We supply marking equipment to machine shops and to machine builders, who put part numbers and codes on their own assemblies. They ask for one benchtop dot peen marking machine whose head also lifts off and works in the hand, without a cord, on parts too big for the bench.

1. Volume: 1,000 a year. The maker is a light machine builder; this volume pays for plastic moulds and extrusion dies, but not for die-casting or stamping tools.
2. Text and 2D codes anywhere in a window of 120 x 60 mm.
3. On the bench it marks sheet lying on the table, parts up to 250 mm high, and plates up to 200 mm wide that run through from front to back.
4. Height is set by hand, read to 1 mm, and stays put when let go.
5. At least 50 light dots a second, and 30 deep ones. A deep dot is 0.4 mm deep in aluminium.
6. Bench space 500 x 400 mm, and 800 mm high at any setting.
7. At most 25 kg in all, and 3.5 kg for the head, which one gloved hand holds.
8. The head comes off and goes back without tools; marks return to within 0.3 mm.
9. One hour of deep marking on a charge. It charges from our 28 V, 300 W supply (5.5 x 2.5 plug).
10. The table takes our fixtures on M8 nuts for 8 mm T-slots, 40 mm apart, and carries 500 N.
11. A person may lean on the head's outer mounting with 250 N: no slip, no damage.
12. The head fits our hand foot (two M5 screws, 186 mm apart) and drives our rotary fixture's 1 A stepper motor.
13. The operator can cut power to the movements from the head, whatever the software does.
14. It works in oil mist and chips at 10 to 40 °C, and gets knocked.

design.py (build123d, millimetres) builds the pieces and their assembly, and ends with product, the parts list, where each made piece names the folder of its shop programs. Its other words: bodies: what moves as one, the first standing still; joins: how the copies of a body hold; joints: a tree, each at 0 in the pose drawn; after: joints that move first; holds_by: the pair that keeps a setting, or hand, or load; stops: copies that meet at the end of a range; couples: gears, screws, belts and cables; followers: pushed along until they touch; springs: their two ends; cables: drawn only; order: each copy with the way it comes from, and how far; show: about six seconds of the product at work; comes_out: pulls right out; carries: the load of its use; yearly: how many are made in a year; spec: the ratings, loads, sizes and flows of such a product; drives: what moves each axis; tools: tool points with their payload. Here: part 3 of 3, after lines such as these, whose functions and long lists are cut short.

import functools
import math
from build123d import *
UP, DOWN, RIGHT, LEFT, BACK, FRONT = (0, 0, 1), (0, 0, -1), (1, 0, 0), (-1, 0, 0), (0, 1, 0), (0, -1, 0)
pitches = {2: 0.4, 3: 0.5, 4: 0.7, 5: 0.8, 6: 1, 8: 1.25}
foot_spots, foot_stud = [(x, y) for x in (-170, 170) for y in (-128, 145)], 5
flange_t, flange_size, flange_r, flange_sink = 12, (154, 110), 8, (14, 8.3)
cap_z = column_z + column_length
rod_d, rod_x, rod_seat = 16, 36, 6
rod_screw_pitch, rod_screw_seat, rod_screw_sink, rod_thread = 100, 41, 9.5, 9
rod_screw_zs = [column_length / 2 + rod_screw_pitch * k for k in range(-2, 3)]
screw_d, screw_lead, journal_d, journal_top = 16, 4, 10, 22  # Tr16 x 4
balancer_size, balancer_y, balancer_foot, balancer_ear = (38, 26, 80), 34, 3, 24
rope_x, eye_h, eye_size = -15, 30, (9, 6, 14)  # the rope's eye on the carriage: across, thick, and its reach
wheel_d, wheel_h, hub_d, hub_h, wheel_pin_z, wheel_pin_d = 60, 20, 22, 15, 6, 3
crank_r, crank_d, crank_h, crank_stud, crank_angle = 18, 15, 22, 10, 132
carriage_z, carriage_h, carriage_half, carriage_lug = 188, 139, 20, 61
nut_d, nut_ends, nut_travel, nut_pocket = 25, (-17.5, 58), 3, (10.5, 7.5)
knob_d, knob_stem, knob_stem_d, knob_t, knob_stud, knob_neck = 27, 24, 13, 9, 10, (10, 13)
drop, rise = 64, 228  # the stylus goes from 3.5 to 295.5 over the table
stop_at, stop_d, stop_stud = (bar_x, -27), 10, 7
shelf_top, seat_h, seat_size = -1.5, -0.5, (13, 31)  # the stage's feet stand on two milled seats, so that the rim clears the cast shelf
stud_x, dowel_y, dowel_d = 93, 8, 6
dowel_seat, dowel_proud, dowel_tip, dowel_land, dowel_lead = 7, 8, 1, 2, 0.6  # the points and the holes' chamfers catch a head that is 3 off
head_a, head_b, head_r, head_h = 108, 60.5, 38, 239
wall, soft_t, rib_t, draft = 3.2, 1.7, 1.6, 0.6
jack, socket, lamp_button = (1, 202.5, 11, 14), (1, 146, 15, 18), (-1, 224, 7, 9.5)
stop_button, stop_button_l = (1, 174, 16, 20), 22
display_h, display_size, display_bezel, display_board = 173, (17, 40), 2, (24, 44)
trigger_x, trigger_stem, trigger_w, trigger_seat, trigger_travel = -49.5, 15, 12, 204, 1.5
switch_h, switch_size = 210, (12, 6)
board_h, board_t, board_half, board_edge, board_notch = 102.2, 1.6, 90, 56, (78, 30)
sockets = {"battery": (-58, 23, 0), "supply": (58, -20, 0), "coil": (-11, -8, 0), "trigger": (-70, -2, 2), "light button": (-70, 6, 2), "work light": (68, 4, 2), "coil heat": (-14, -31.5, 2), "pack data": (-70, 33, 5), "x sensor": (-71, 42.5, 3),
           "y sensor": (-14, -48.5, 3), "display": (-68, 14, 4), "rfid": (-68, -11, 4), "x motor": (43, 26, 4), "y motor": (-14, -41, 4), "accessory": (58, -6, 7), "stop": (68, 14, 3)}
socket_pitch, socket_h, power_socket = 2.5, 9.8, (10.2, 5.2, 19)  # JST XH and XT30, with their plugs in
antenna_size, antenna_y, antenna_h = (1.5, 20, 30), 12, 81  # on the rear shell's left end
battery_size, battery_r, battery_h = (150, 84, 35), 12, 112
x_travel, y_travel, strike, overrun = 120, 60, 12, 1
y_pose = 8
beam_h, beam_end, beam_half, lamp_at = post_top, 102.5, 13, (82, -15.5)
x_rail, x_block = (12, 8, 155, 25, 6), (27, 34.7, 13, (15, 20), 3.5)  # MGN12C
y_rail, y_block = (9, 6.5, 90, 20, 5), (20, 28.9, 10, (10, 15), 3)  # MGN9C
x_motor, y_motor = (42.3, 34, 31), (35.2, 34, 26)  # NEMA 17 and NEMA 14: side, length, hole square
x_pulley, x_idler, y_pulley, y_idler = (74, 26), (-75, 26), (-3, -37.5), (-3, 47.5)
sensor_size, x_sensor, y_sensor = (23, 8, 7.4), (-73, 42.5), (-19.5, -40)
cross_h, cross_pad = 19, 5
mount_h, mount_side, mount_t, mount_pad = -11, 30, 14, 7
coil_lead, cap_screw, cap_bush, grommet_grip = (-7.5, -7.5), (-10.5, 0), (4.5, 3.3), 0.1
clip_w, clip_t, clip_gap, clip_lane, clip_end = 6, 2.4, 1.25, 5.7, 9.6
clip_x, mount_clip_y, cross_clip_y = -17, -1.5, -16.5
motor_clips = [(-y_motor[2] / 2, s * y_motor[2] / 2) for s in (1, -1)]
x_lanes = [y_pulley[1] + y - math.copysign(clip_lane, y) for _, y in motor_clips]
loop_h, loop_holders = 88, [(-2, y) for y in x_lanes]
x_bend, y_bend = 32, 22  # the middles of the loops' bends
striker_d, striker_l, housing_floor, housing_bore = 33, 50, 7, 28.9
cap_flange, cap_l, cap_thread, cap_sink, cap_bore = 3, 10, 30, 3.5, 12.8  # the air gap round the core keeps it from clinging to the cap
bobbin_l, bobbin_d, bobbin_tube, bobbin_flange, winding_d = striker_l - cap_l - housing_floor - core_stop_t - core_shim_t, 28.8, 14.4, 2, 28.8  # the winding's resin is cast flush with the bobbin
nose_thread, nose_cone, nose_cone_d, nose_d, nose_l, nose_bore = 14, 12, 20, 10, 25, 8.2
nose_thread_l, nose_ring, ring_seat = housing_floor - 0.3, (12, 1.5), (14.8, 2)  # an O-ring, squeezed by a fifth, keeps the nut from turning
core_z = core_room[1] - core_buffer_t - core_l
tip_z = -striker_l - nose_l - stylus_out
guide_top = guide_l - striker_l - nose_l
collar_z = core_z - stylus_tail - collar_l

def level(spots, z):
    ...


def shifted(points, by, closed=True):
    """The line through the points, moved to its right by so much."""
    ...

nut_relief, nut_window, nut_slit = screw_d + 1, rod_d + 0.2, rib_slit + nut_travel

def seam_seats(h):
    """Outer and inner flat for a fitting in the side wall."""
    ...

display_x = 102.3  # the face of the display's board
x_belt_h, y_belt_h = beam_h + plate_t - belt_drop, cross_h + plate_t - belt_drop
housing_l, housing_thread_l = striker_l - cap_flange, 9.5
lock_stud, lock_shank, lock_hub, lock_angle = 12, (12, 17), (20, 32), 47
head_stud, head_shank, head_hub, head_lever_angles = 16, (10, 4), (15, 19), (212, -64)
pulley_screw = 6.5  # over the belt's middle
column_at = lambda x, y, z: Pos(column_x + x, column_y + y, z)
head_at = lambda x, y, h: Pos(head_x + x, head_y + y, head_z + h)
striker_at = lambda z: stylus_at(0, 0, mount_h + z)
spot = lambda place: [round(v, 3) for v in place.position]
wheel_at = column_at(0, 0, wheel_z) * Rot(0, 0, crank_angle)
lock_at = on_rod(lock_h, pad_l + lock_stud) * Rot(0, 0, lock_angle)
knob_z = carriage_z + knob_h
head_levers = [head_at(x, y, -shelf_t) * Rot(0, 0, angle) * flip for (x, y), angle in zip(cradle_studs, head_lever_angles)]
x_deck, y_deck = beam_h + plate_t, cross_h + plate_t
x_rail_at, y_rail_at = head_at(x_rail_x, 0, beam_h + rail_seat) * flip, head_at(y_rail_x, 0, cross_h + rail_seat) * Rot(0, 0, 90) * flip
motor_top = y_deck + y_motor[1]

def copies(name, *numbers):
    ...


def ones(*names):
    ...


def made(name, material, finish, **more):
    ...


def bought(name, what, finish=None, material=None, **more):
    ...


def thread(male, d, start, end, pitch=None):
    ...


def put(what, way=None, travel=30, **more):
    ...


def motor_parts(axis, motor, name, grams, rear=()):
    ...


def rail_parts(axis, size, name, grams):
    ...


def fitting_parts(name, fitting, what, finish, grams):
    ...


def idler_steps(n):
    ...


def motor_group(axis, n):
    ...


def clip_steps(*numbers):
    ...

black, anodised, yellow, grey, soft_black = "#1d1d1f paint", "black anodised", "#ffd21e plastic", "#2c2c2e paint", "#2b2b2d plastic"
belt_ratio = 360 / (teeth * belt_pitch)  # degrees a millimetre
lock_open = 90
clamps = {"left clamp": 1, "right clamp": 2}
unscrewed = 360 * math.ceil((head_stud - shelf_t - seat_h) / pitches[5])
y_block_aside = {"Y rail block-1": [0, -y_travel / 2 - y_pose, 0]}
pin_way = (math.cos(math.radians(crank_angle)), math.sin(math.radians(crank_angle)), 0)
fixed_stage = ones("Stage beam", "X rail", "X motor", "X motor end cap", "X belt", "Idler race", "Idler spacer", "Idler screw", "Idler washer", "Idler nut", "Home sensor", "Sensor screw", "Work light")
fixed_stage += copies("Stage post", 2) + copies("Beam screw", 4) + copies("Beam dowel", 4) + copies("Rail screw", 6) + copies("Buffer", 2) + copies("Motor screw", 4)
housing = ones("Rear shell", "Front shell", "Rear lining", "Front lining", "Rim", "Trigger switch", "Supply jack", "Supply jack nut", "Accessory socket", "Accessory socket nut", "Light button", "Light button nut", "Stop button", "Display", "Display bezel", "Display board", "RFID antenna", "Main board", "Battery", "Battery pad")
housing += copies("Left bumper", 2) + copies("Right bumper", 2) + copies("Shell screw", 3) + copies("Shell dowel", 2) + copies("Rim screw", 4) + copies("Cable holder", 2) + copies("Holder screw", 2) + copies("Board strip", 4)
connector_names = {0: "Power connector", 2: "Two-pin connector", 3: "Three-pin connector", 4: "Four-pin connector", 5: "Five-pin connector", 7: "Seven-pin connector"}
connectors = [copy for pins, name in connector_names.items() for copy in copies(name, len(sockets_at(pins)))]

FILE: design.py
def lead(d, finish, *legs):
    """A cable over corners in the head's coordinates, bent at 3.1 diameters or at a corner's own radius; each leg is a body and its corners."""
    corners = [(body, head_at(*corner[:3]).position, (*corner[3:], 3.1 * d)[0]) for body, *run in legs for corner in run]
    ways = [(b[1] - a[1]).normalized() for a, b in zip(corners, corners[1:])]
    through = [(*corners[0][:2], ways[0])]
    for (body, at, radius), way_in, way_out in zip(corners[1:], ways, ways[1:]):
        reach = radius * math.tan(math.radians(way_in.get_angle(way_out)) / 2)
        for point in ((body, at - way_in * reach, way_in), (body, at + way_out * reach, way_out)):
            through += [point] * ((point[1] - through[-1][1]).length > 0.5)
    through += [(*corners[-1][:2], ways[-1])] * ((corners[-1][1] - through[-1][1]).length > 0.5)
    return {"d": d, "finish": finish, "through": [[body, [round(v, 2) for v in at], [round(v, 3) for v in way]] for body, at, way in through]}


def plug(name, under):
    """The last two corners of a lead: so far under its plug, and the plug."""
    x, y, pins = sockets[name]
    h = board_h - (socket_h if pins else power_socket[2])
    return (x, y, h - under), (x, y, h)


def dropped(name, x, y, under):
    """From the board's notch round into the plug."""
    return (x, y, plug(name, under)[0][2]), *plug(name, under)


# Rail PACK, 22 V: the battery through a 15 A fuse. The supply jack brings 28 V through a diode and a fuse to the 3 A charger, which runs on that alone, and so wakes a flat pack.
# Rail VM, 22 V: PACK through the load switch, up to 28 A in pulses and 3 A on average. Off, the head draws 40 microamperes.
#   "light button" works the switch through a push-button controller: a press turns the head on, a tap then switches the lamp,
#   and held for a third of a second it cuts VM, and with it the drives and the coil, whatever the processor does.
#   "stop" is the latching button's closed contact, which holds on the load switch and the MOSFET's driver: open or unplugged, it cuts both at once.
#   Let out again it restarts nothing, and the head must be turned on anew. Its three-pin plug has an empty middle way, and doesn't fit the work light's socket beside it.
#   X motor 1.3 A, Y motor 0.8 A, accessory socket 1 A: a TMC2226 each, leads "x motor", "y motor" and "accessory".
#   Coil 10 to 24 A for 2.5 to 7 ms, 35 to 65 dots a second: a MOSFET with flyback diode and pulse limit, two leads "coil" of 0.5 mm2.
#   The deepest dot leaves 1 J in the coil, which sheds 8 W. By its thermistor, "coil heat", the processor trims the pulses and rests it; at 120 C the MOSFET's driver shuts itself off.
# Rail 12 V 0.1 A from a regulator on VM: the MOSFET's driver, "work light" (a white, wide-beam LED at 19 mA), and the home sensors at 10 mA each, on the inputs "x sensor" and "y sensor".
# Rail 3.3 V 1 A from a step-down converter on VM: processor with Wi-Fi, "display", "rfid", "pack data", and the input "trigger", which starts and pauses a job.
#   "pack data" has the only five-pin plug, with its outer two ways empty, so that it fits no home sensor's 12 V socket.
# The moving leads are high-flex wires of 0.05 strands, laid side by side; they roll at 9 diameters in the Y loop and at 11 in the X loop.
battery_mouth = (4 - battery_size[0] / 2, battery_h + battery_size[2] / 2)
fitting_end = lambda fitting, length: (fitting[0] * (seam_seats(fitting[1])[0] - length), 0, fitting[1])
wire_pitch, y_lane, motor_side, climb_x = 1.35, clip_x - clip_lane, y_pulley[0] - y_motor[0] / 2, -25
on_mount, on_deck, on_motor = (h + clip_gap / 2 for h in (mount_h + mount_t, y_deck, motor_top))


def over_x_loop(d, finish, y, legs, to_plug):
    """The last leg is the cross carriage's; from it the lead goes over the Y motor, round the X loop and through its holder."""
    r = (loop_h - on_motor) / 2
    return lead(d, finish, *legs[:-1], (*legs[-1], (climb_x, y, on_motor), (x_bend + r, y, on_motor, r)), ("head", (x_bend + r, y, loop_h, r), *to_plug))


def into(name, y):
    """From a holder into the plug beside it."""
    return (loop_holders[0][0] - 4, y, loop_h), *plug(name, board_h - socket_h - loop_h)

def striker_wire(k, d, finish):
    """Wire k of the three from the winding: up through the cap and the mount, and round the Y loop. The first two are the coil's."""
    side, r, turn = wire_pitch * (1, -1, 0)[k], (on_deck - on_mount) / 2, math.radians((165, 285, 45)[k])
    run = [(x, y + y_pose) for x, y in shifted([coil_lead, (-12, -12), (y_lane, -12), (y_lane, 0)], side, False)]
    x, y, start = run[-1][0], x_lanes[0] + wire_pitch * (1 - k), (coil_lead[0] + 0.8 * math.cos(turn), coil_lead[1] + y_pose + 0.8 * math.sin(turn))
    on_striker = (*start, mount_h - cap_l - bobbin_flange), (*start, mount_h), *level(run[:-1], on_mount), (x, y_bend + r, on_mount, r)
    (plug_x, plug_y, under), (_, _, mouth) = plug("coil", 5)
    pole = plug_x + socket_pitch * (1 - 2 * k)
    to_plug = [(pole, y, loop_h), (pole, y + 10, under), (pole, plug_y, under), (pole, plug_y, mouth)] if k < 2 else into("coil heat", y)
    return over_x_loop(d, finish, y, [("striker", *on_striker), ("cross carriage", (x, y_bend + r, on_deck, r), (x, y, on_deck))], to_plug)


motor_lane, sensor_lane = x_lanes[1] + 1, x_lanes[1] - 1.8
sensor_lead = [(x, y, cross_h - sensor_size[2] / 2) for x, y in ((y_sensor[0], y_sensor[1] - 5), (y_sensor[0], y_sensor[1] - 8.6), (climb_x - 1.6, y_sensor[1] - 8.6))]
rope = [column_at(rope_x, carriage_half + eye_size[1] / 2, z) for z in (cap_z - balancer_size[2], carriage_z + eye_h + eye_size[2])]
cables = [
    lead(4, "red rubber", ("head", (battery_mouth[0], 23, battery_mouth[1]), (-87, 23, battery_mouth[1]), *dropped("battery", -87, 23, 13))),
    lead(2, "yellow rubber", ("head", (battery_mouth[0], 26.6, battery_mouth[1]), (-83, 26.6, battery_mouth[1]), *dropped("pack data", -83, 26.6, 7))),
    lead(3.5, "red rubber", ("head", fitting_end(jack, 13), (80, 0, jack[1]), (80, 0, 180), (82, -20, 140), *dropped("supply", 82, -20, 11.5))),
    lead(3.5, "grey rubber", ("head", fitting_end(socket, 14), (81, 0, socket[1]), *dropped("accessory", 81, 0, 11.5))),
    lead(1.6, "orange rubber", ("head", (fitting_end(stop_button, stop_button_l)[0], 4, stop_button[1]), (76, 4, stop_button[1]), (82, 14, 140), *dropped("stop", 82, 14, 6))),
    lead(1.6, "blue rubber", ("head", (trigger_x - switch_size[0] / 2, 0, switch_h + 3), (-81, 0, switch_h + 3), *dropped("trigger", -81, 0, 6))),
    lead(1.6, "white rubber", ("head", fitting_end(lamp_button, 14), (-83.5, 0, lamp_button[1]), (-83.5, 0, 200), (-82, 6, 180), *dropped("light button", -82, 6, 6))),
    lead(2.2, "green rubber", ("head", (1.6 - display_x, 0, display_h), (-86, 0, display_h), (-86, 0, 158), (-84, 14, 135), *dropped("display", -84, 14, 8))),
    lead(2.2, "green rubber", ("head", (wall + 2.1 - head_a, antenna_y, antenna_h), (-95, antenna_y, antenna_h), *dropped("rfid", -90, -11, board_h - socket_h - antenna_h))),
    lead(1.4, "white rubber", ("head", (*lamp_at, x_deck + 5), *dropped("work light", *lamp_at, 6))),
    lead(3, "orange rubber", ("head", (x_pulley[0] - x_motor[0] / 2, x_pulley[1], x_deck + 30), *plug("x motor", board_h - socket_h - x_deck - 30))),
    lead(2, "black rubber", ("head", (x_sensor[0] - 5, x_sensor[1], beam_h - 4), (-87, x_sensor[1], beam_h - 4), (-87, x_sensor[1], 58), *plug("x sensor", 10))),
    over_x_loop(1.1, "orange rubber", motor_lane, [("cross carriage", (motor_side, motor_lane, motor_top - 7), (climb_x, motor_lane, motor_top - 7))], into("y motor", motor_lane)),
    over_x_loop(1.1, "black rubber", sensor_lane, [("cross carriage", *sensor_lead)], into("y sensor", sensor_lane)),
    striker_wire(0, 1.25, "red rubber"),
    striker_wire(1, 1.25, "blue rubber"),
    striker_wire(2, 1, "white rubber"),
    # The balancer's rope, which it pays out and takes in over the whole height
    {"d": 1.5, "finish": "steel", "through": [[body, spot(place), list(DOWN)] for body, place in zip(("stand", "carriage"), rope)]},
]

product = {
    "name": "Benchtop dot peen marking machine",
    "yearly": 1000,
    "pieces": {
        **made("Table", "aluminium 6063-T6", anodised), **made("End plate", "mild steel S235", black), **made("Column flange", "mild steel S235", black, threads=[thread(False, 5, (*stop_at, flange_t), (*stop_at, flange_t - stop_stud - 1.5))]), **made("Column", "aluminium 6063-T6", anodised),
        **made("Scale plate", "aluminium 5052-H32", anodised), **made("Column cap", "aluminium 6061-T6", anodised, threads=[thread(False, 5, (*stop_at, 0), (*stop_at, stop_stud + 1.5))]),
        **made("Stop post", "aluminium 6061-T6", "aluminium", threads=[thread(True, 5, (0, 0, -2), (0, 0, -stop_stud))]), **made("Lower stop post", "aluminium 6061-T6", "aluminium", threads=[thread(True, 5, (0, 0, -2), (0, 0, -stop_stud))]),
        **made("Bearing retainer", "mild steel S235", "zinc steel"), **made("Carriage bush", "phosphor bronze", "phosphor bronze"), **made("Drag pad", "phenolic laminate", "brown plastic"), **made("Drag spring", "spring steel", "steel"),
        **made("Handwheel", "aluminium 6061-T6", anodised, threads=[thread(False, 6, (crank_r, 0, hub_h + wheel_h), (crank_r, 0, hub_h + wheel_h - crank_stud - 2))]),
        **made("Crank grip", "aluminium 6061-T6", anodised, threads=[thread(True, 6, (0, 0, -2), (0, 0, -crank_stud))]), **made("Carriage", "aluminium 6063-T6", anodised),
        **made("Half nut", "phosphor bronze", "phosphor bronze", threads=[thread(False, 6, (0, 0, nut_ends[1]), (0, 0, rod_x + nut_travel + nut_window / 2))]),
        **made("Nut spring", "spring steel", "steel"), **made("Release knob", "free-cutting steel 11SMnPb30", "blackened steel", threads=[thread(True, 6, (0, 0, -2), (0, 0, -knob_stud))]), **made("Lock pad", "brass C360", "brass"),
        **made("Cradle", "aluminium A356", grey), **made("Scale pointer", "aluminium 6061-T6", "aluminium"), **made("Rear shell", "PC-ABS V0", yellow), **made("Front shell", "PC-ABS V0", yellow), **made("Rear lining", "TPE", soft_black), **made("Front lining", "TPE", soft_black),
        **made("Left bumper", "TPE", soft_black), **made("Right bumper", "TPE", soft_black), **made("Rim", "PA6-GF30", soft_black), **made("Trigger", "acetal (POM)", yellow),
        **made("Main board", "FR4", "green"), **made("Battery pad", "foam", "dark grey foam"), **made("Stage post", "aluminium 6061-T6", "aluminium"), **made("Stage beam", "aluminium 6061-T6", "aluminium"),
        **made("Cross carriage", "aluminium 6061-T6", "aluminium"), **made("Coil mount", "aluminium 6061-T6", "aluminium"), **made("Belt jaw", "aluminium 6061-T6", "aluminium"), **made("Idler spacer", "aluminium 6061-T6", "aluminium"),
        **made("Coil cap", "free-cutting steel 11SMnPb30", "blackened steel", threads=[thread(True, cap_thread, (0, 0, -cap_flange - 2), (0, 0, -cap_l), 1)]),
        **made("Coil housing", "free-cutting steel 11SMnPb30", "blackened steel", threads=[thread(False, cap_thread, (0, 0, housing_l), (0, 0, housing_l - housing_thread_l), 1), thread(False, nose_thread, (0, 0, ring_seat[1]), (0, 0, housing_floor), 1)]),
        **made("Bobbin", "phenolic laminate", "brown plastic"), **made("Core", "case-hardening steel 16MnCr5", "steel"), **made("Core buffer", "rubber NBR", "black rubber"), **made("Stylus collar", "mild steel S235", "steel"),
        **made("Core stop", "spring steel", "steel"), **made("Core shim", "phosphor bronze", "phosphor bronze"), **made("Stylus spring", "spring steel", "steel"), **made("Stylus guide", "phosphor bronze", "phosphor bronze"),
        **made("Nose nut", "alloy steel 42CrMo4", "blackened steel", threads=[thread(True, nose_thread, (0, 0, ring_seat[1]), (0, 0, nose_thread_l), 1)]),
        **bought("Table screw", "ISO7380 M8x20", "blackened steel"), **bought("Flange screw", "ISO7380 M8x25", "blackened steel"), **bought("Column screw", "ISO4762 M8x20"), **bought("Cap screw", "ISO7380 M8x25", "blackened steel"),
        **bought("Cradle screw", "ISO7380 M5x16", "blackened steel"), **bought("Pointer screw", "ISO7380 M3x10"), **bought("Shell screw", "TAPPING 3.5x13"), **bought("Rim screw", "ISO10642 M3x10"), **bought("Beam screw", "ISO4762 M4x14"), **bought("Rail screw", "ISO4762 M3x8"),
        **bought("Motor screw", "ISO4762 M3x6"), **bought("Pulley screw", "ISO4026 M3x4"), **bought("Idler screw", "ISO7380 M3x25"), **bought("Idler washer", "ISO7089 M3"), **bought("Idler nut", "ISO10511 M3"),
        **bought("Jaw screw", "ISO4762 M2x8"), **bought("Sensor screw", "ISO4762 M3x12"), **bought("Cross screw", "ISO4762 M3x10"), **bought("Mount screw", "ISO7380 M3x10"), **bought("Coil cap screw", "ISO4762 M3x30"),
        **bought("Coil cap short screw", "ISO4762 M3x12"), **bought("Wheel pin", "ISO2338 3x20"), **bought("Shell dowel", "half-knurled pin 4 x 16", "steel", "steel"), **bought("Holder screw", "ISO7380 M3x8"), **bought("Beam dowel", "ISO2338 3x10"),
        **bought("Rod screw", "ISO4762 M5x40", "blackened steel"), **bought("Retainer screw", "ISO7380 M4x10"), **bought("Balancer screw", "ISO7380 M4x10"), **bought("Eye screw", "ISO7380 M4x12"), **bought("Bushing screw", "ISO4026 M4x6"),
        **bought("Drag screw", "ISO4026 M8x6", "blackened steel"), **bought("Clip screw", "ISO7380 M3x6"), **bought("Nose ring", "ORING 12x1.5"),
        **bought("Cradle dowel", "hardened and ground locating pin 6 m6 x 15, round, pointed", "steel", "steel"), **bought("Cradle diamond pin", "hardened and ground locating pin 6 m6 x 15, diamond, pointed", "steel", "steel"),
        **bought("Balancer", "constant-force spring balancer 47 N, with 0.35 m of wire rope", "black plastic", "steel", grams=230), **bought("Rope eye", "swaged eye 4.3 for wire rope 1.5", "zinc steel", "steel"),
        **bought("Foot", "rubber foot 12 x 3, M4 stud", "black rubber", "rubber", threads=[thread(True, 4, (0, 0, 0), (0, 0, foot_stud))]), **bought("Bearing outer ring", "BEARING 6200"), **bought("Bearing inner ring", "BEARING 6200"), **bought("Work light", "LED 3"),
        **bought("Slot nut", "T-slot nut M8 for slot 8", "zinc steel", "steel", threads=[thread(False, 8, (0, 0, 3), (0, 0, -7))]),
        **bought("Guide rod", "hardened, ground and black-nitrided shaft 16 h6 x 507, tapped M5 every 100 for its support", "blackened steel", "steel",
                 threads=[thread(False, 5, (0, rod_d / 2, rod_seat + z), (0, rod_d / 2 - rod_thread, rod_seat + z)) for z in rod_screw_zs]),
        **bought("Screw bush", "sintered bronze bush 10 x 14 x 10", "bronze", "sintered bronze"), **bought("Ball bushing", "open linear ball bushing LM16UU-OP, 16 x 28 x 37", "steel", "steel", grams=52),
        **bought("Lead screw", "rolled trapezoidal screw Tr16x4 with turned ends", "blackened steel", "steel"),
        **bought("Lock lever", "adjustable clamp lever 78, M8 stud", soft_black, "PA6-GF30", grams=62, threads=[thread(True, 8, (0, 0, 0), (0, 0, -lock_stud))]), **bought("Lock lever button", "adjustable clamp lever 78, M8 stud", "#ff5a1e plastic", "PA6-GF30"),
        **bought("Head lever", "adjustable clamp lever 45, M5 stud", soft_black, "PA6-GF30", grams=17, threads=[thread(True, 5, (0, 0, 0), (0, 0, -head_stud))]), **bought("Head lever button", "adjustable clamp lever 45, M5 stud", "#ff5a1e plastic", "PA6-GF30"),
        **bought("Trigger switch", "push switch 12 x 12, spring return 5 N over 1.5 mm, 24 V 50 mA", "black plastic", grams=1.5), **bought("Trigger switch plunger", "push switch 12 x 12, spring return 5 N over 1.5 mm, 24 V 50 mA", "black plastic"),
        **fitting_parts("Supply jack", jack, "panel DC socket 5.5 x 2.5, 30 V 10 A", "black plastic", 6), **fitting_parts("Accessory socket", socket, "round panel socket, 7 pins, keyed, 30 V 2 A", "nickel", 16),
        **fitting_parts("Light button", lamp_button, "sealed panel push button 7 mm, 24 V 50 mA", "black plastic", 3),
        **bought("Stop button", "sealed emergency stop button 16 mm, mushroom 24, latching, turned to release, with ring nut", "#d0141c plastic", grams=20),
        **bought("Display", "OLED display module 128 x 32 with cover glass, 3.3 V", "black plastic", "glass", grams=4), **bought("Display board", "OLED display module 128 x 32 with cover glass, 3.3 V", "#1f7a34 plastic", "FR4", grams=4),
        **bought("Display bezel", "OLED display module 128 x 32 with cover glass, 3.3 V", "aluminium", "aluminium"), **bought("Board strip", "rubber edge channel for 1.6 sheet, 40 long", "black rubber", "rubber"),
        **bought("RFID antenna", "self-adhesive RFID reader module 13.56 MHz, 3.3 V", "#1f7a34 plastic", "FR4", grams=3),
        **bought("Battery", "lithium-ion NMC battery pack 6S 22 V 85 Wh 30 A, with protection, balancer and thermistor", "#d9dbe0 plastic", "ABS", grams=540),
        **rail_parts("X", x_block, "linear guide MGN12C, preloaded, rail 155", (100, 34)), **rail_parts("Y", y_block, "linear guide MGN9C, preloaded, rail 90", (34, 16)),
        **motor_parts("X", x_motor, "stepper motor NEMA 17, 1.8 degrees, 0.28 N m, 1.3 A", 230), **motor_parts("Y", y_motor, "stepper motor NEMA 14, 1.8 degrees, 0.18 N m, 0.8 A, high-flex leads", 170, motor_clips),
        **bought("Buffer", "stop pin 8 x 10, steel with a rubber sleeve, M3 stud", "black rubber", "rubber", threads=[thread(True, 3, (0, 0, 0), (0, 0, -4.5))]),
        **bought("Pulley", "timing pulley GT2, 16 teeth, bore 5", "aluminium", "aluminium", threads=[thread(False, 3, (7, 0, pulley_screw), (2.5, 0, pulley_screw))]),
        **bought("Idler", "idler pulley GT2, 16 teeth, on ball bearings", "aluminium", "aluminium"), **bought("Idler race", "idler pulley GT2, 16 teeth, on ball bearings", "steel", "steel"),
        **bought("X belt", "timing belt GT2 330 x 6", "black rubber", "rubber"), **bought("Y belt", "timing belt GT2 202 x 6", "black rubber", "rubber"),
        **bought("Home sensor", "inductive proximity sensor 8 x 23, NPN, 12 to 24 V", "#3a3f8f plastic", grams=6),
        **bought("Power connector", "XT30 board socket with keyed plug, 2 pins, 15 A, 30 A peak", "#e6b422 plastic", "PA6", grams=3),
        **{name: {"bought": f"JST XH header with keyed plug, {pins} pins, 3 A", "finish": "white plastic", "material": "PA6"} for pins, name in connector_names.items() if pins},
        **bought("Coil lead grommet", "split nylon grommet sleeve 3.3 x 4.6 x 11", "white plastic", "PA6"), **bought("Cable clip", "sprung nylon flat cable clip 6, M3", "white plastic", "PA6"),
        **bought("Cable holder", "nylon stand-off flat cable holder 14, M3", "white plastic", "PA6", threads=[thread(False, 3, (0, 0, 0), (0, 0, -8))]),
        **bought("Stylus", "ground tungsten carbide marking point 4 h6 x 58, 90 degrees, 1600 HV", "steel", "tungsten carbide", grams=8),
        **bought("Winding", "enamelled copper wire 0.75, class H, 297 turns, cast in heat-conducting resin flush with the bobbin: solenoid coil 22 V, 0.76 ohm, with a 10k thermistor wound in", "copper", "copper", grams=80),
    },
    "bodies": {
        "stand": ["Table-1"],
        "handwheel": ones("Lead screw", "Handwheel", "Wheel pin", "Crank grip", "Bearing inner ring"),
        "carriage": ones("Carriage", "Carriage bush", "Cradle", "Cradle dowel", "Cradle diamond pin", "Lock pad", "Drag pad", "Drag spring", "Drag screw", "Nut spring", "Rope eye", "Eye screw")
        + copies("Ball bushing", 2) + copies("Bushing screw", 2) + copies("Cradle screw", 4) + ["Scale pointer-1"] + copies("Pointer screw", 2),
        **{name: [f"Head lever-{n}", f"Head lever button-{n}"] for name, n in clamps.items()},
        "head": fixed_stage + housing + connectors,
        "half nut": ones("Half nut", "Release knob"),
        "lock lever": ones("Lock lever", "Lock lever button"),
        "trigger": ["Trigger-1"],
        "switch plunger": ["Trigger switch plunger-1"],
        "x rotor": ones("X motor rotor", "Pulley", "Pulley screw"),
        "x idler": ["Idler-1"],
        "cross carriage": ones("Cross carriage", "X rail block", "Y rail", "Y motor", "Y motor end cap", "Y belt", "Belt jaw") + [f"{name}-2" for name in ("Idler race", "Idler spacer", "Idler screw", "Idler washer", "Idler nut", "Home sensor", "Sensor screw")]
        + copies("Cross screw", 4) + copies("Rail screw", 7, 11) + copies("Buffer", 3, 4) + copies("Motor screw", 5, 8) + copies("Jaw screw", 2) + copies("Cable clip", 2, 4) + copies("Clip screw", 2, 4),
        "y rotor": ["Y motor rotor-1", "Pulley-2", "Pulley screw-2"],
        "y idler": ["Idler-2"],
        "striker": ones("Coil mount", "Y rail block", "Coil cap", "Coil lead grommet", "Coil cap short screw", "Coil housing", "Bobbin", "Winding", "Core buffer", "Stylus spring", "Stylus guide", "Nose nut", "Nose ring", "Core stop", "Core shim", "Cable clip", "Clip screw")
        + ["Belt jaw-2"] + copies("Jaw screw", 3, 4) + copies("Mount screw", 2) + copies("Coil cap screw", 2),
        "core": ["Core-1"],
        "stylus": ones("Stylus", "Stylus collar"),
    },
    "joins": [
        ["Stylus collar-1", "Stylus-1", "braze"], ["Core buffer-1", "Coil mount-1", "glue"], ["Carriage bush-1", "Carriage-1", "glue"],
        ["Coil lead grommet-1", "Coil cap-1", "press"], ["Screw bush-1", "Column flange-1", "press"], ["Wheel pin-1", "Handwheel-1", "press"],
        *[[dowel, "Cradle-1", "press"] for dowel in ones("Cradle dowel", "Cradle diamond pin")], *[[strip, "Main board-1", "clamp"] for strip in copies("Board strip", 4)],
        *[[f"Beam dowel-{n}", f"Stage post-{(n + 1) // 2}", "press"] for n in range(1, 5)], *[[dowel, "Rear shell-1", "press"] for dowel in copies("Shell dowel", 2)],
        *[[soft, shell, "overmould"] for n, side in ((1, "Rear"), (2, "Front")) for shell in [f"{side} shell-1"] for soft in (f"{side} lining-1", f"Left bumper-{n}", f"Right bumper-{n}")],
        ["RFID antenna-1", "Rear shell-1", "glue"], ["Battery pad-1", "Battery-1", "glue"], ["Work light-1", "Stage beam-1", "glue"], ["Stylus guide-1", "Nose nut-1", "press"], ["Winding-1", "Bobbin-1", "linked"],
        *[[connector, "Main board-1", "solder"] for connector in connectors],
    ],
    "joints": [
        {"name": "wheel", "type": "hinge", "on": "stand", "moves": "handwheel", "at": spot(wheel_at), "axis": DOWN, "range": [-drop * 360 / screw_lead, rise * 360 / screw_lead], "after": {"lock": lock_open}, "holds_by": ["Half nut-1", "Lead screw-1"]},
        {"name": "height", "type": "slide", "on": "stand", "moves": "carriage", "at": spot(column_at(0, 0, knob_z)), "axis": UP, "range": [-drop, rise], "after": {"lock": lock_open}, "holds_by": ["Lock pad-1", "Guide rod-2"]},
        {"name": "release", "type": "slide", "on": "carriage", "moves": "half nut", "at": spot(column_at(rod_x, 0, knob_z)), "axis": LEFT, "range": [0, nut_travel]},
        # A quarter turn frees the carriage; like any clamp lever it can be turned on and right out
        {"name": "lock", "type": "screw", "on": "carriage", "moves": "lock lever", "at": spot(lock_at), "axis": RIGHT, "pitch": pitches[8], "range": [0, lock_open]},
        # For hand work both levers come out, and the head lifts off its dowels; the levers then stay behind
        *[{"name": name, "type": "screw", "on": "head", "moves": name, "at": spot(head_levers[n - 1]), "axis": DOWN, "pitch": pitches[5], "range": [0, unscrewed], "comes_out": True} for name, n in clamps.items()],
        {"name": "lift out", "type": "slide", "on": "carriage", "moves": "head", "at": spot(head_at(0, dowel_y, seat_h)), "axis": UP, "range": [0, dowel_proud + 1], "after": dict.fromkeys(clamps, unscrewed), "comes_out": True, "holds_by": "hand"},
        {"name": "start", "type": "slide", "on": "head", "moves": "trigger", "at": spot(head_at(trigger_x, 0, trigger_seat)), "axis": UP, "range": [0, trigger_travel]},
        {"name": "switch", "type": "slide", "on": "head", "moves": "switch plunger", "at": spot(head_at(trigger_x, 0, switch_h)), "axis": UP, "range": [0, trigger_travel]},
        {"name": "x", "type": "slide", "on": "head", "moves": "cross carriage", "at": spot(x_rail_at), "axis": RIGHT, "range": [-x_travel / 2, x_travel / 2]},
        {"name": "x motor", "type": "hinge", "on": "head", "moves": "x rotor", "at": spot(head_at(*x_pulley, x_belt_h)), "axis": UP},
        {"name": "x idler", "type": "hinge", "on": "head", "moves": "x idler", "at": spot(head_at(*x_idler, x_belt_h)), "axis": UP},
        {"name": "y", "type": "slide", "on": "cross carriage", "moves": "striker", "at": spot(y_rail_at), "axis": BACK, "range": [-y_travel / 2 - y_pose, y_travel / 2 - y_pose]},
        {"name": "y motor", "type": "hinge", "on": "cross carriage", "moves": "y rotor", "at": spot(head_at(*y_pulley, y_belt_h)), "axis": UP},
        {"name": "y idler", "type": "hinge", "on": "cross carriage", "moves": "y idler", "at": spot(head_at(*y_idler, y_belt_h)), "axis": UP},
        {"name": "strike", "type": "slide", "on": "striker", "moves": "core", "at": spot(striker_at(core_z)), "axis": DOWN, "range": [0, strike]},
        {"name": "stylus", "type": "slide", "on": "striker", "moves": "stylus", "at": spot(striker_at(guide_top)), "axis": DOWN, "range": [0, strike]},
    ],
    "followers": [{"joint": "stylus", "between": ["Stylus-1", "Core-1"], "toward": -1}, {"joint": "switch", "between": ["Trigger switch plunger-1", "Trigger-1"], "toward": -1}],
    "stops": [
        {"joint": "height", "at": -drop, "between": ["Carriage-1", "Lower stop post-1"]}, {"joint": "height", "at": rise, "between": ["Carriage-1", "Stop post-1"]},
        {"joint": "release", "at": 0, "between": ["Half nut-1", "Guide rod-2"]}, {"joint": "release", "at": nut_travel, "between": ["Half nut-1", "Carriage-1"]}, {"joint": "lock", "at": 0, "between": ["Lock lever-1", "Lock pad-1"]},
        {"joint": "lift out", "at": 0, "between": ["Stage post-1", "Cradle-1"]}, *[{"joint": name, "at": 0, "between": [f"Head lever-{n}", "Cradle-1"]} for name, n in clamps.items()],
        {"joint": "strike", "at": 0, "between": ["Core-1", "Core buffer-1"]}, {"joint": "strike", "at": strike, "between": ["Core-1", "Core shim-1"]},
    ],
    "couples": [
        # The balancer's 47 N lie between the slide's weights with and without the head, 59 and 34 N, and the drag of 25 N holds the rest.
        {"follows": "height", "drive": "wheel", "ratio": screw_lead / 360, "between": ["Half nut-1", "Lead screw-1"]},
        {"follows": "x motor", "drive": "x", "ratio": -belt_ratio, "between": ["Pulley-1", "Belt jaw-1"], "belt": "X belt-1"},
        {"follows": "x idler", "drive": "x motor", "between": ["Idler-1", "Pulley-1"], "belt": "X belt-1"},
        {"follows": "y motor", "drive": "y", "ratio": -belt_ratio, "between": ["Pulley-2", "Belt jaw-2"], "belt": "Y belt-1"},
        {"follows": "y idler", "drive": "y motor", "between": ["Idler-2", "Pulley-2"], "belt": "Y belt-1"},
    ],
    "springs": [
        {"copy": "Stylus spring-1", "from": ["striker", spot(striker_at(guide_top))], "to": ["stylus", spot(striker_at(collar_z))]},
        {"copy": "Nut spring-1", "from": ["carriage", spot(column_at(nut_ends[0] - nut_travel, 0, knob_z))], "to": ["half nut", spot(column_at(nut_ends[0] + nut_pocket[1], 0, knob_z))]},
    ],
    # Peak force is the holding torque over the pulley's pitch radius of 5.1; rated is what is left at 100 mm/s.
    # The striker throws 44 g over 8 mm to 3.6 m/s, 0.29 J, of which 0.27 go 0.55 deep in aluminium. It is only ever pulsed: its rated force is the mean of a pulse
    "drives": [
        {"joint": "x", "by": ["X motor-1", "X motor rotor-1"], "rated": 35, "peak": 55, "speed": 100},
        {"joint": "y", "by": ["Y motor-1", "Y motor rotor-1"], "rated": 22, "peak": 35, "speed": 100},
        {"joint": "strike", "by": ["Winding-1", "Core-1"], "rated": 30, "peak": 44, "speed": 3500},
    ],
    "tools": [{"on": "Stylus-1", "at": spot(striker_at(tip_z)), "payload_kg": 0}],
    "cables": cables,
    "carries": [{"on": ["Table-1"], "newtons": 500}],  # an estimate: the rotary axis with its part, or a heavy casting
    # The closed belts are laid over pulley and idler ("wound"), and the soft parts are a second shot in the mould ("poured")
    "order": [
        {"group": "stylus", "steps": [put("Stylus-1"), put("Stylus collar-1", UP, 15)]},
        put("Table-1"), put(copies("Slot nut", 2), RIGHT, 170), put(copies("Slot nut", 3, 4), RIGHT), put("End plate-1", LEFT), put(copies("Table screw", 7), LEFT), put("End plate-2", RIGHT), put(copies("Table screw", 8, 14), RIGHT), put(copies("Foot", 4), DOWN, 10),
        {"group": "carriage", "steps": [put("Carriage-1"), put("Ball bushing-2", DOWN, 150), put("Ball bushing-1", DOWN, 45), put(copies("Bushing screw", 2), LEFT), put("Carriage bush-1", DOWN, 45), put("Nut spring-1", RIGHT, 100), put("Half nut-1", RIGHT, 100),
                                        put(copies("Guide rod", 2), UP, 260), put(ones("Lock pad", "Drag pad"), RIGHT), put("Drag spring-1", RIGHT), put("Drag screw-1", RIGHT), put("Lead screw-1", UP, 260, aside={"Half nut-1": [-nut_travel, 0, 0]})]},
        {"group": "cap", "steps": [put("Column cap-1"), put(ones("Bearing outer ring", "Bearing inner ring"), DOWN), put("Bearing retainer-1", DOWN), put(copies("Retainer screw", 2), DOWN), put("Stop post-1", DOWN), put("Balancer-1", DOWN),
                                   put(copies("Balancer screw", 2), DOWN, 90)]},
        {"group": "wheel", "steps": [put("Handwheel-1"), put("Crank grip-1", UP)]},
        {"group": "flange", "steps": [put("Column flange-1"), put("Screw bush-1", UP), put("Lower stop post-1", UP)]},
        # The rods are screwed to their ribs last, when the cap and the flange have set them parallel.
        {"group": "column", "steps": [put("@carriage"), put("@cap", UP, 130), put("@wheel", UP), put("Wheel pin-1", pin_way), put("Rope eye-1", BACK), put("Eye screw-1", BACK), put("Scale plate-1", FRONT), put("Column-1", DOWN, 520), put(copies("Cap screw", 6), UP),
                                      put("@flange", DOWN, 50), put(copies("Column screw", 6), DOWN), put(copies("Rod screw", 10), BACK, 60), put("Release knob-1", RIGHT), put(ones("Lock lever", "Lock lever button"), RIGHT)]},
        put("@column", UP), put(copies("Flange screw", 4), UP),
        {"group": "cradle", "steps": [put("Cradle-1"), put(ones("Cradle dowel", "Cradle diamond pin"), UP), put("Scale pointer-1", BACK), put(copies("Pointer screw", 2), FRONT)]},
        put("@cradle", FRONT, 60), put(copies("Cradle screw", 4), FRONT),
        motor_group("X", 1), motor_group("Y", 2),
        {"group": "cross", "steps": [put("Cross carriage-1"), *clip_steps(2), put("@Y drive", UP), *clip_steps(3, 4), put(copies("Motor screw", 5, 8), DOWN), put(ones("Y rail", "Y rail block"), DOWN), put(["Rail screw-7", "Rail screw-8", "Rail screw-11"], DOWN),
                                     put(copies("Rail screw", 9, 10), DOWN, aside=y_block_aside), put(copies("Buffer", 3, 4), DOWN)]},
        {"group": "mount", "steps": [put("Coil mount-1"), *clip_steps(1)]},
        {"group": "coil", "steps": [put("Bobbin-1"), put("Winding-1", in_place="wound")]},
        {"group": "housing", "steps": [put("Coil housing-1"), put("Core stop-1", UP, 50), put("Core shim-1", UP, 50)]},
        {"group": "nose", "steps": [put("Nose nut-1"), put("Nose ring-1", UP, 15), put("Stylus guide-1", UP, 40), put("Stylus spring-1", UP, 40), put("@stylus", UP, 60)]},
        {"group": "stage", "steps": [
            put("Stage beam-1"), put("@X drive", UP), put(copies("Motor screw", 4), DOWN), put(ones("X rail", "X rail block"), DOWN), put(copies("Rail screw", 2) + copies("Rail screw", 5, 6), DOWN), put(copies("Rail screw", 3, 4), DOWN, aside={"X rail block-1": [-x_travel / 2, 0, 0]}),
            put(copies("Buffer", 2), DOWN), *idler_steps(1), put("X belt-1", in_place="wound"),
            put("@cross", DOWN, 60), put(copies("Cross screw", 3), DOWN), put("Cross screw-4", DOWN, aside=y_block_aside), put("Belt jaw-1", FRONT, 2), put(copies("Jaw screw", 2), BACK), put("Home sensor-1", BACK), put("Sensor screw-1", DOWN), *idler_steps(2), put("Y belt-1", in_place="wound"),
            put("@mount", DOWN), put(copies("Mount screw", 2), DOWN), put("Belt jaw-2", path=[[1, 0, 0], [0, 20, 0], [0, 0, -30]]), put(copies("Jaw screw", 3, 4), LEFT), put("Home sensor-2", DOWN), put("Sensor screw-2", DOWN),
            put("Core buffer-1", DOWN), put("Coil cap-1", DOWN), put("Coil lead grommet-1", DOWN), put(copies("Coil cap screw", 2) + ["Coil cap short screw-1"], DOWN, 40), put("Core-1", DOWN, 50), put("@coil", DOWN, 40), put("@housing", DOWN, 60), put("@nose", DOWN),
            put(copies("Stage post", 2), DOWN), put(copies("Beam dowel", 4), UP), put(copies("Beam screw", 4), UP), put("Work light-1", UP)]},
        {"group": "board", "steps": [put("Main board-1"), put(connectors, DOWN), put(copies("Cable holder", 2), DOWN), put(copies("Holder screw", 2), UP), put(copies("Board strip", 2), BACK, 10), put(copies("Board strip", 3, 4), FRONT, 10)]},
        {"group": "battery", "steps": [put("Battery-1"), put("Battery pad-1", UP)]},
        {"group": "front half", "steps": [put("Front shell-1"), put(["Front lining-1", "Left bumper-2", "Right bumper-2"], in_place="poured")]},
        # Every lead is plugged while the rear shell lies open, the battery's last; the front half and the rim carry none.
        {"group": "head", "steps": [
            put("Rear shell-1"), put(["Rear lining-1", "Left bumper-1", "Right bumper-1"], in_place="poured"), put(copies("Shell dowel", 2), FRONT), put("RFID antenna-1", RIGHT, 40), put("@stage", FRONT, 70), put("@board", FRONT, 70), put("@battery", FRONT, 70),
            put(ones("Supply jack", "Accessory socket", "Light button", "Stop button"), FRONT), put(ones("Display", "Display bezel", "Display board"), FRONT), put(ones("Trigger switch", "Trigger switch plunger"), FRONT), put("Trigger-1", FRONT),
            put("@front half", FRONT, 70), put(copies("Shell screw", 3), FRONT, 60), put(ones("Supply jack nut", "Accessory socket nut"), RIGHT, 10), put("Light button nut-1", LEFT, 10), put("Rim-1", DOWN, 140), put(copies("Rim screw", 4), DOWN)]},
        put("@head", path=[[0, 0, dowel_proud + 2], [0, -150, 0]]), put(["Head lever-1", "Head lever button-1"], DOWN), put(["Head lever-2", "Head lever button-2"], DOWN),
    ],
    "show": [
        {"move": {"lock": lock_open}, "seconds": 0.3}, {"move": {"wheel": -55 * 360 / screw_lead}, "seconds": 1.4}, {"move": {"lock": 0}, "seconds": 0.3}, {"move": {"start": trigger_travel}, "seconds": 0.15}, {"move": {"start": 0}, "seconds": 0.15},
        *[step for x, y in ((-55, 18), (55, 18), (55, -34), (-55, -34), (-20, -8), (0, -8), (20, -8)) for step in ({"move": {"x": x, "y": y}, "seconds": 0.45}, {"move": {"strike": strike}, "seconds": 0.08}, {"move": {"strike": 0}, "seconds": 0.08})],
    ],
    "spec": {"size": [None, 310, 656], "grams": 21000, "volts": 22, "watts": 300, "loads": [{"on": "Cradle-1", "newtons": 250, "way": DOWN, "at": spot(head_at(-stud_x, 0, seat_h))}]},
}
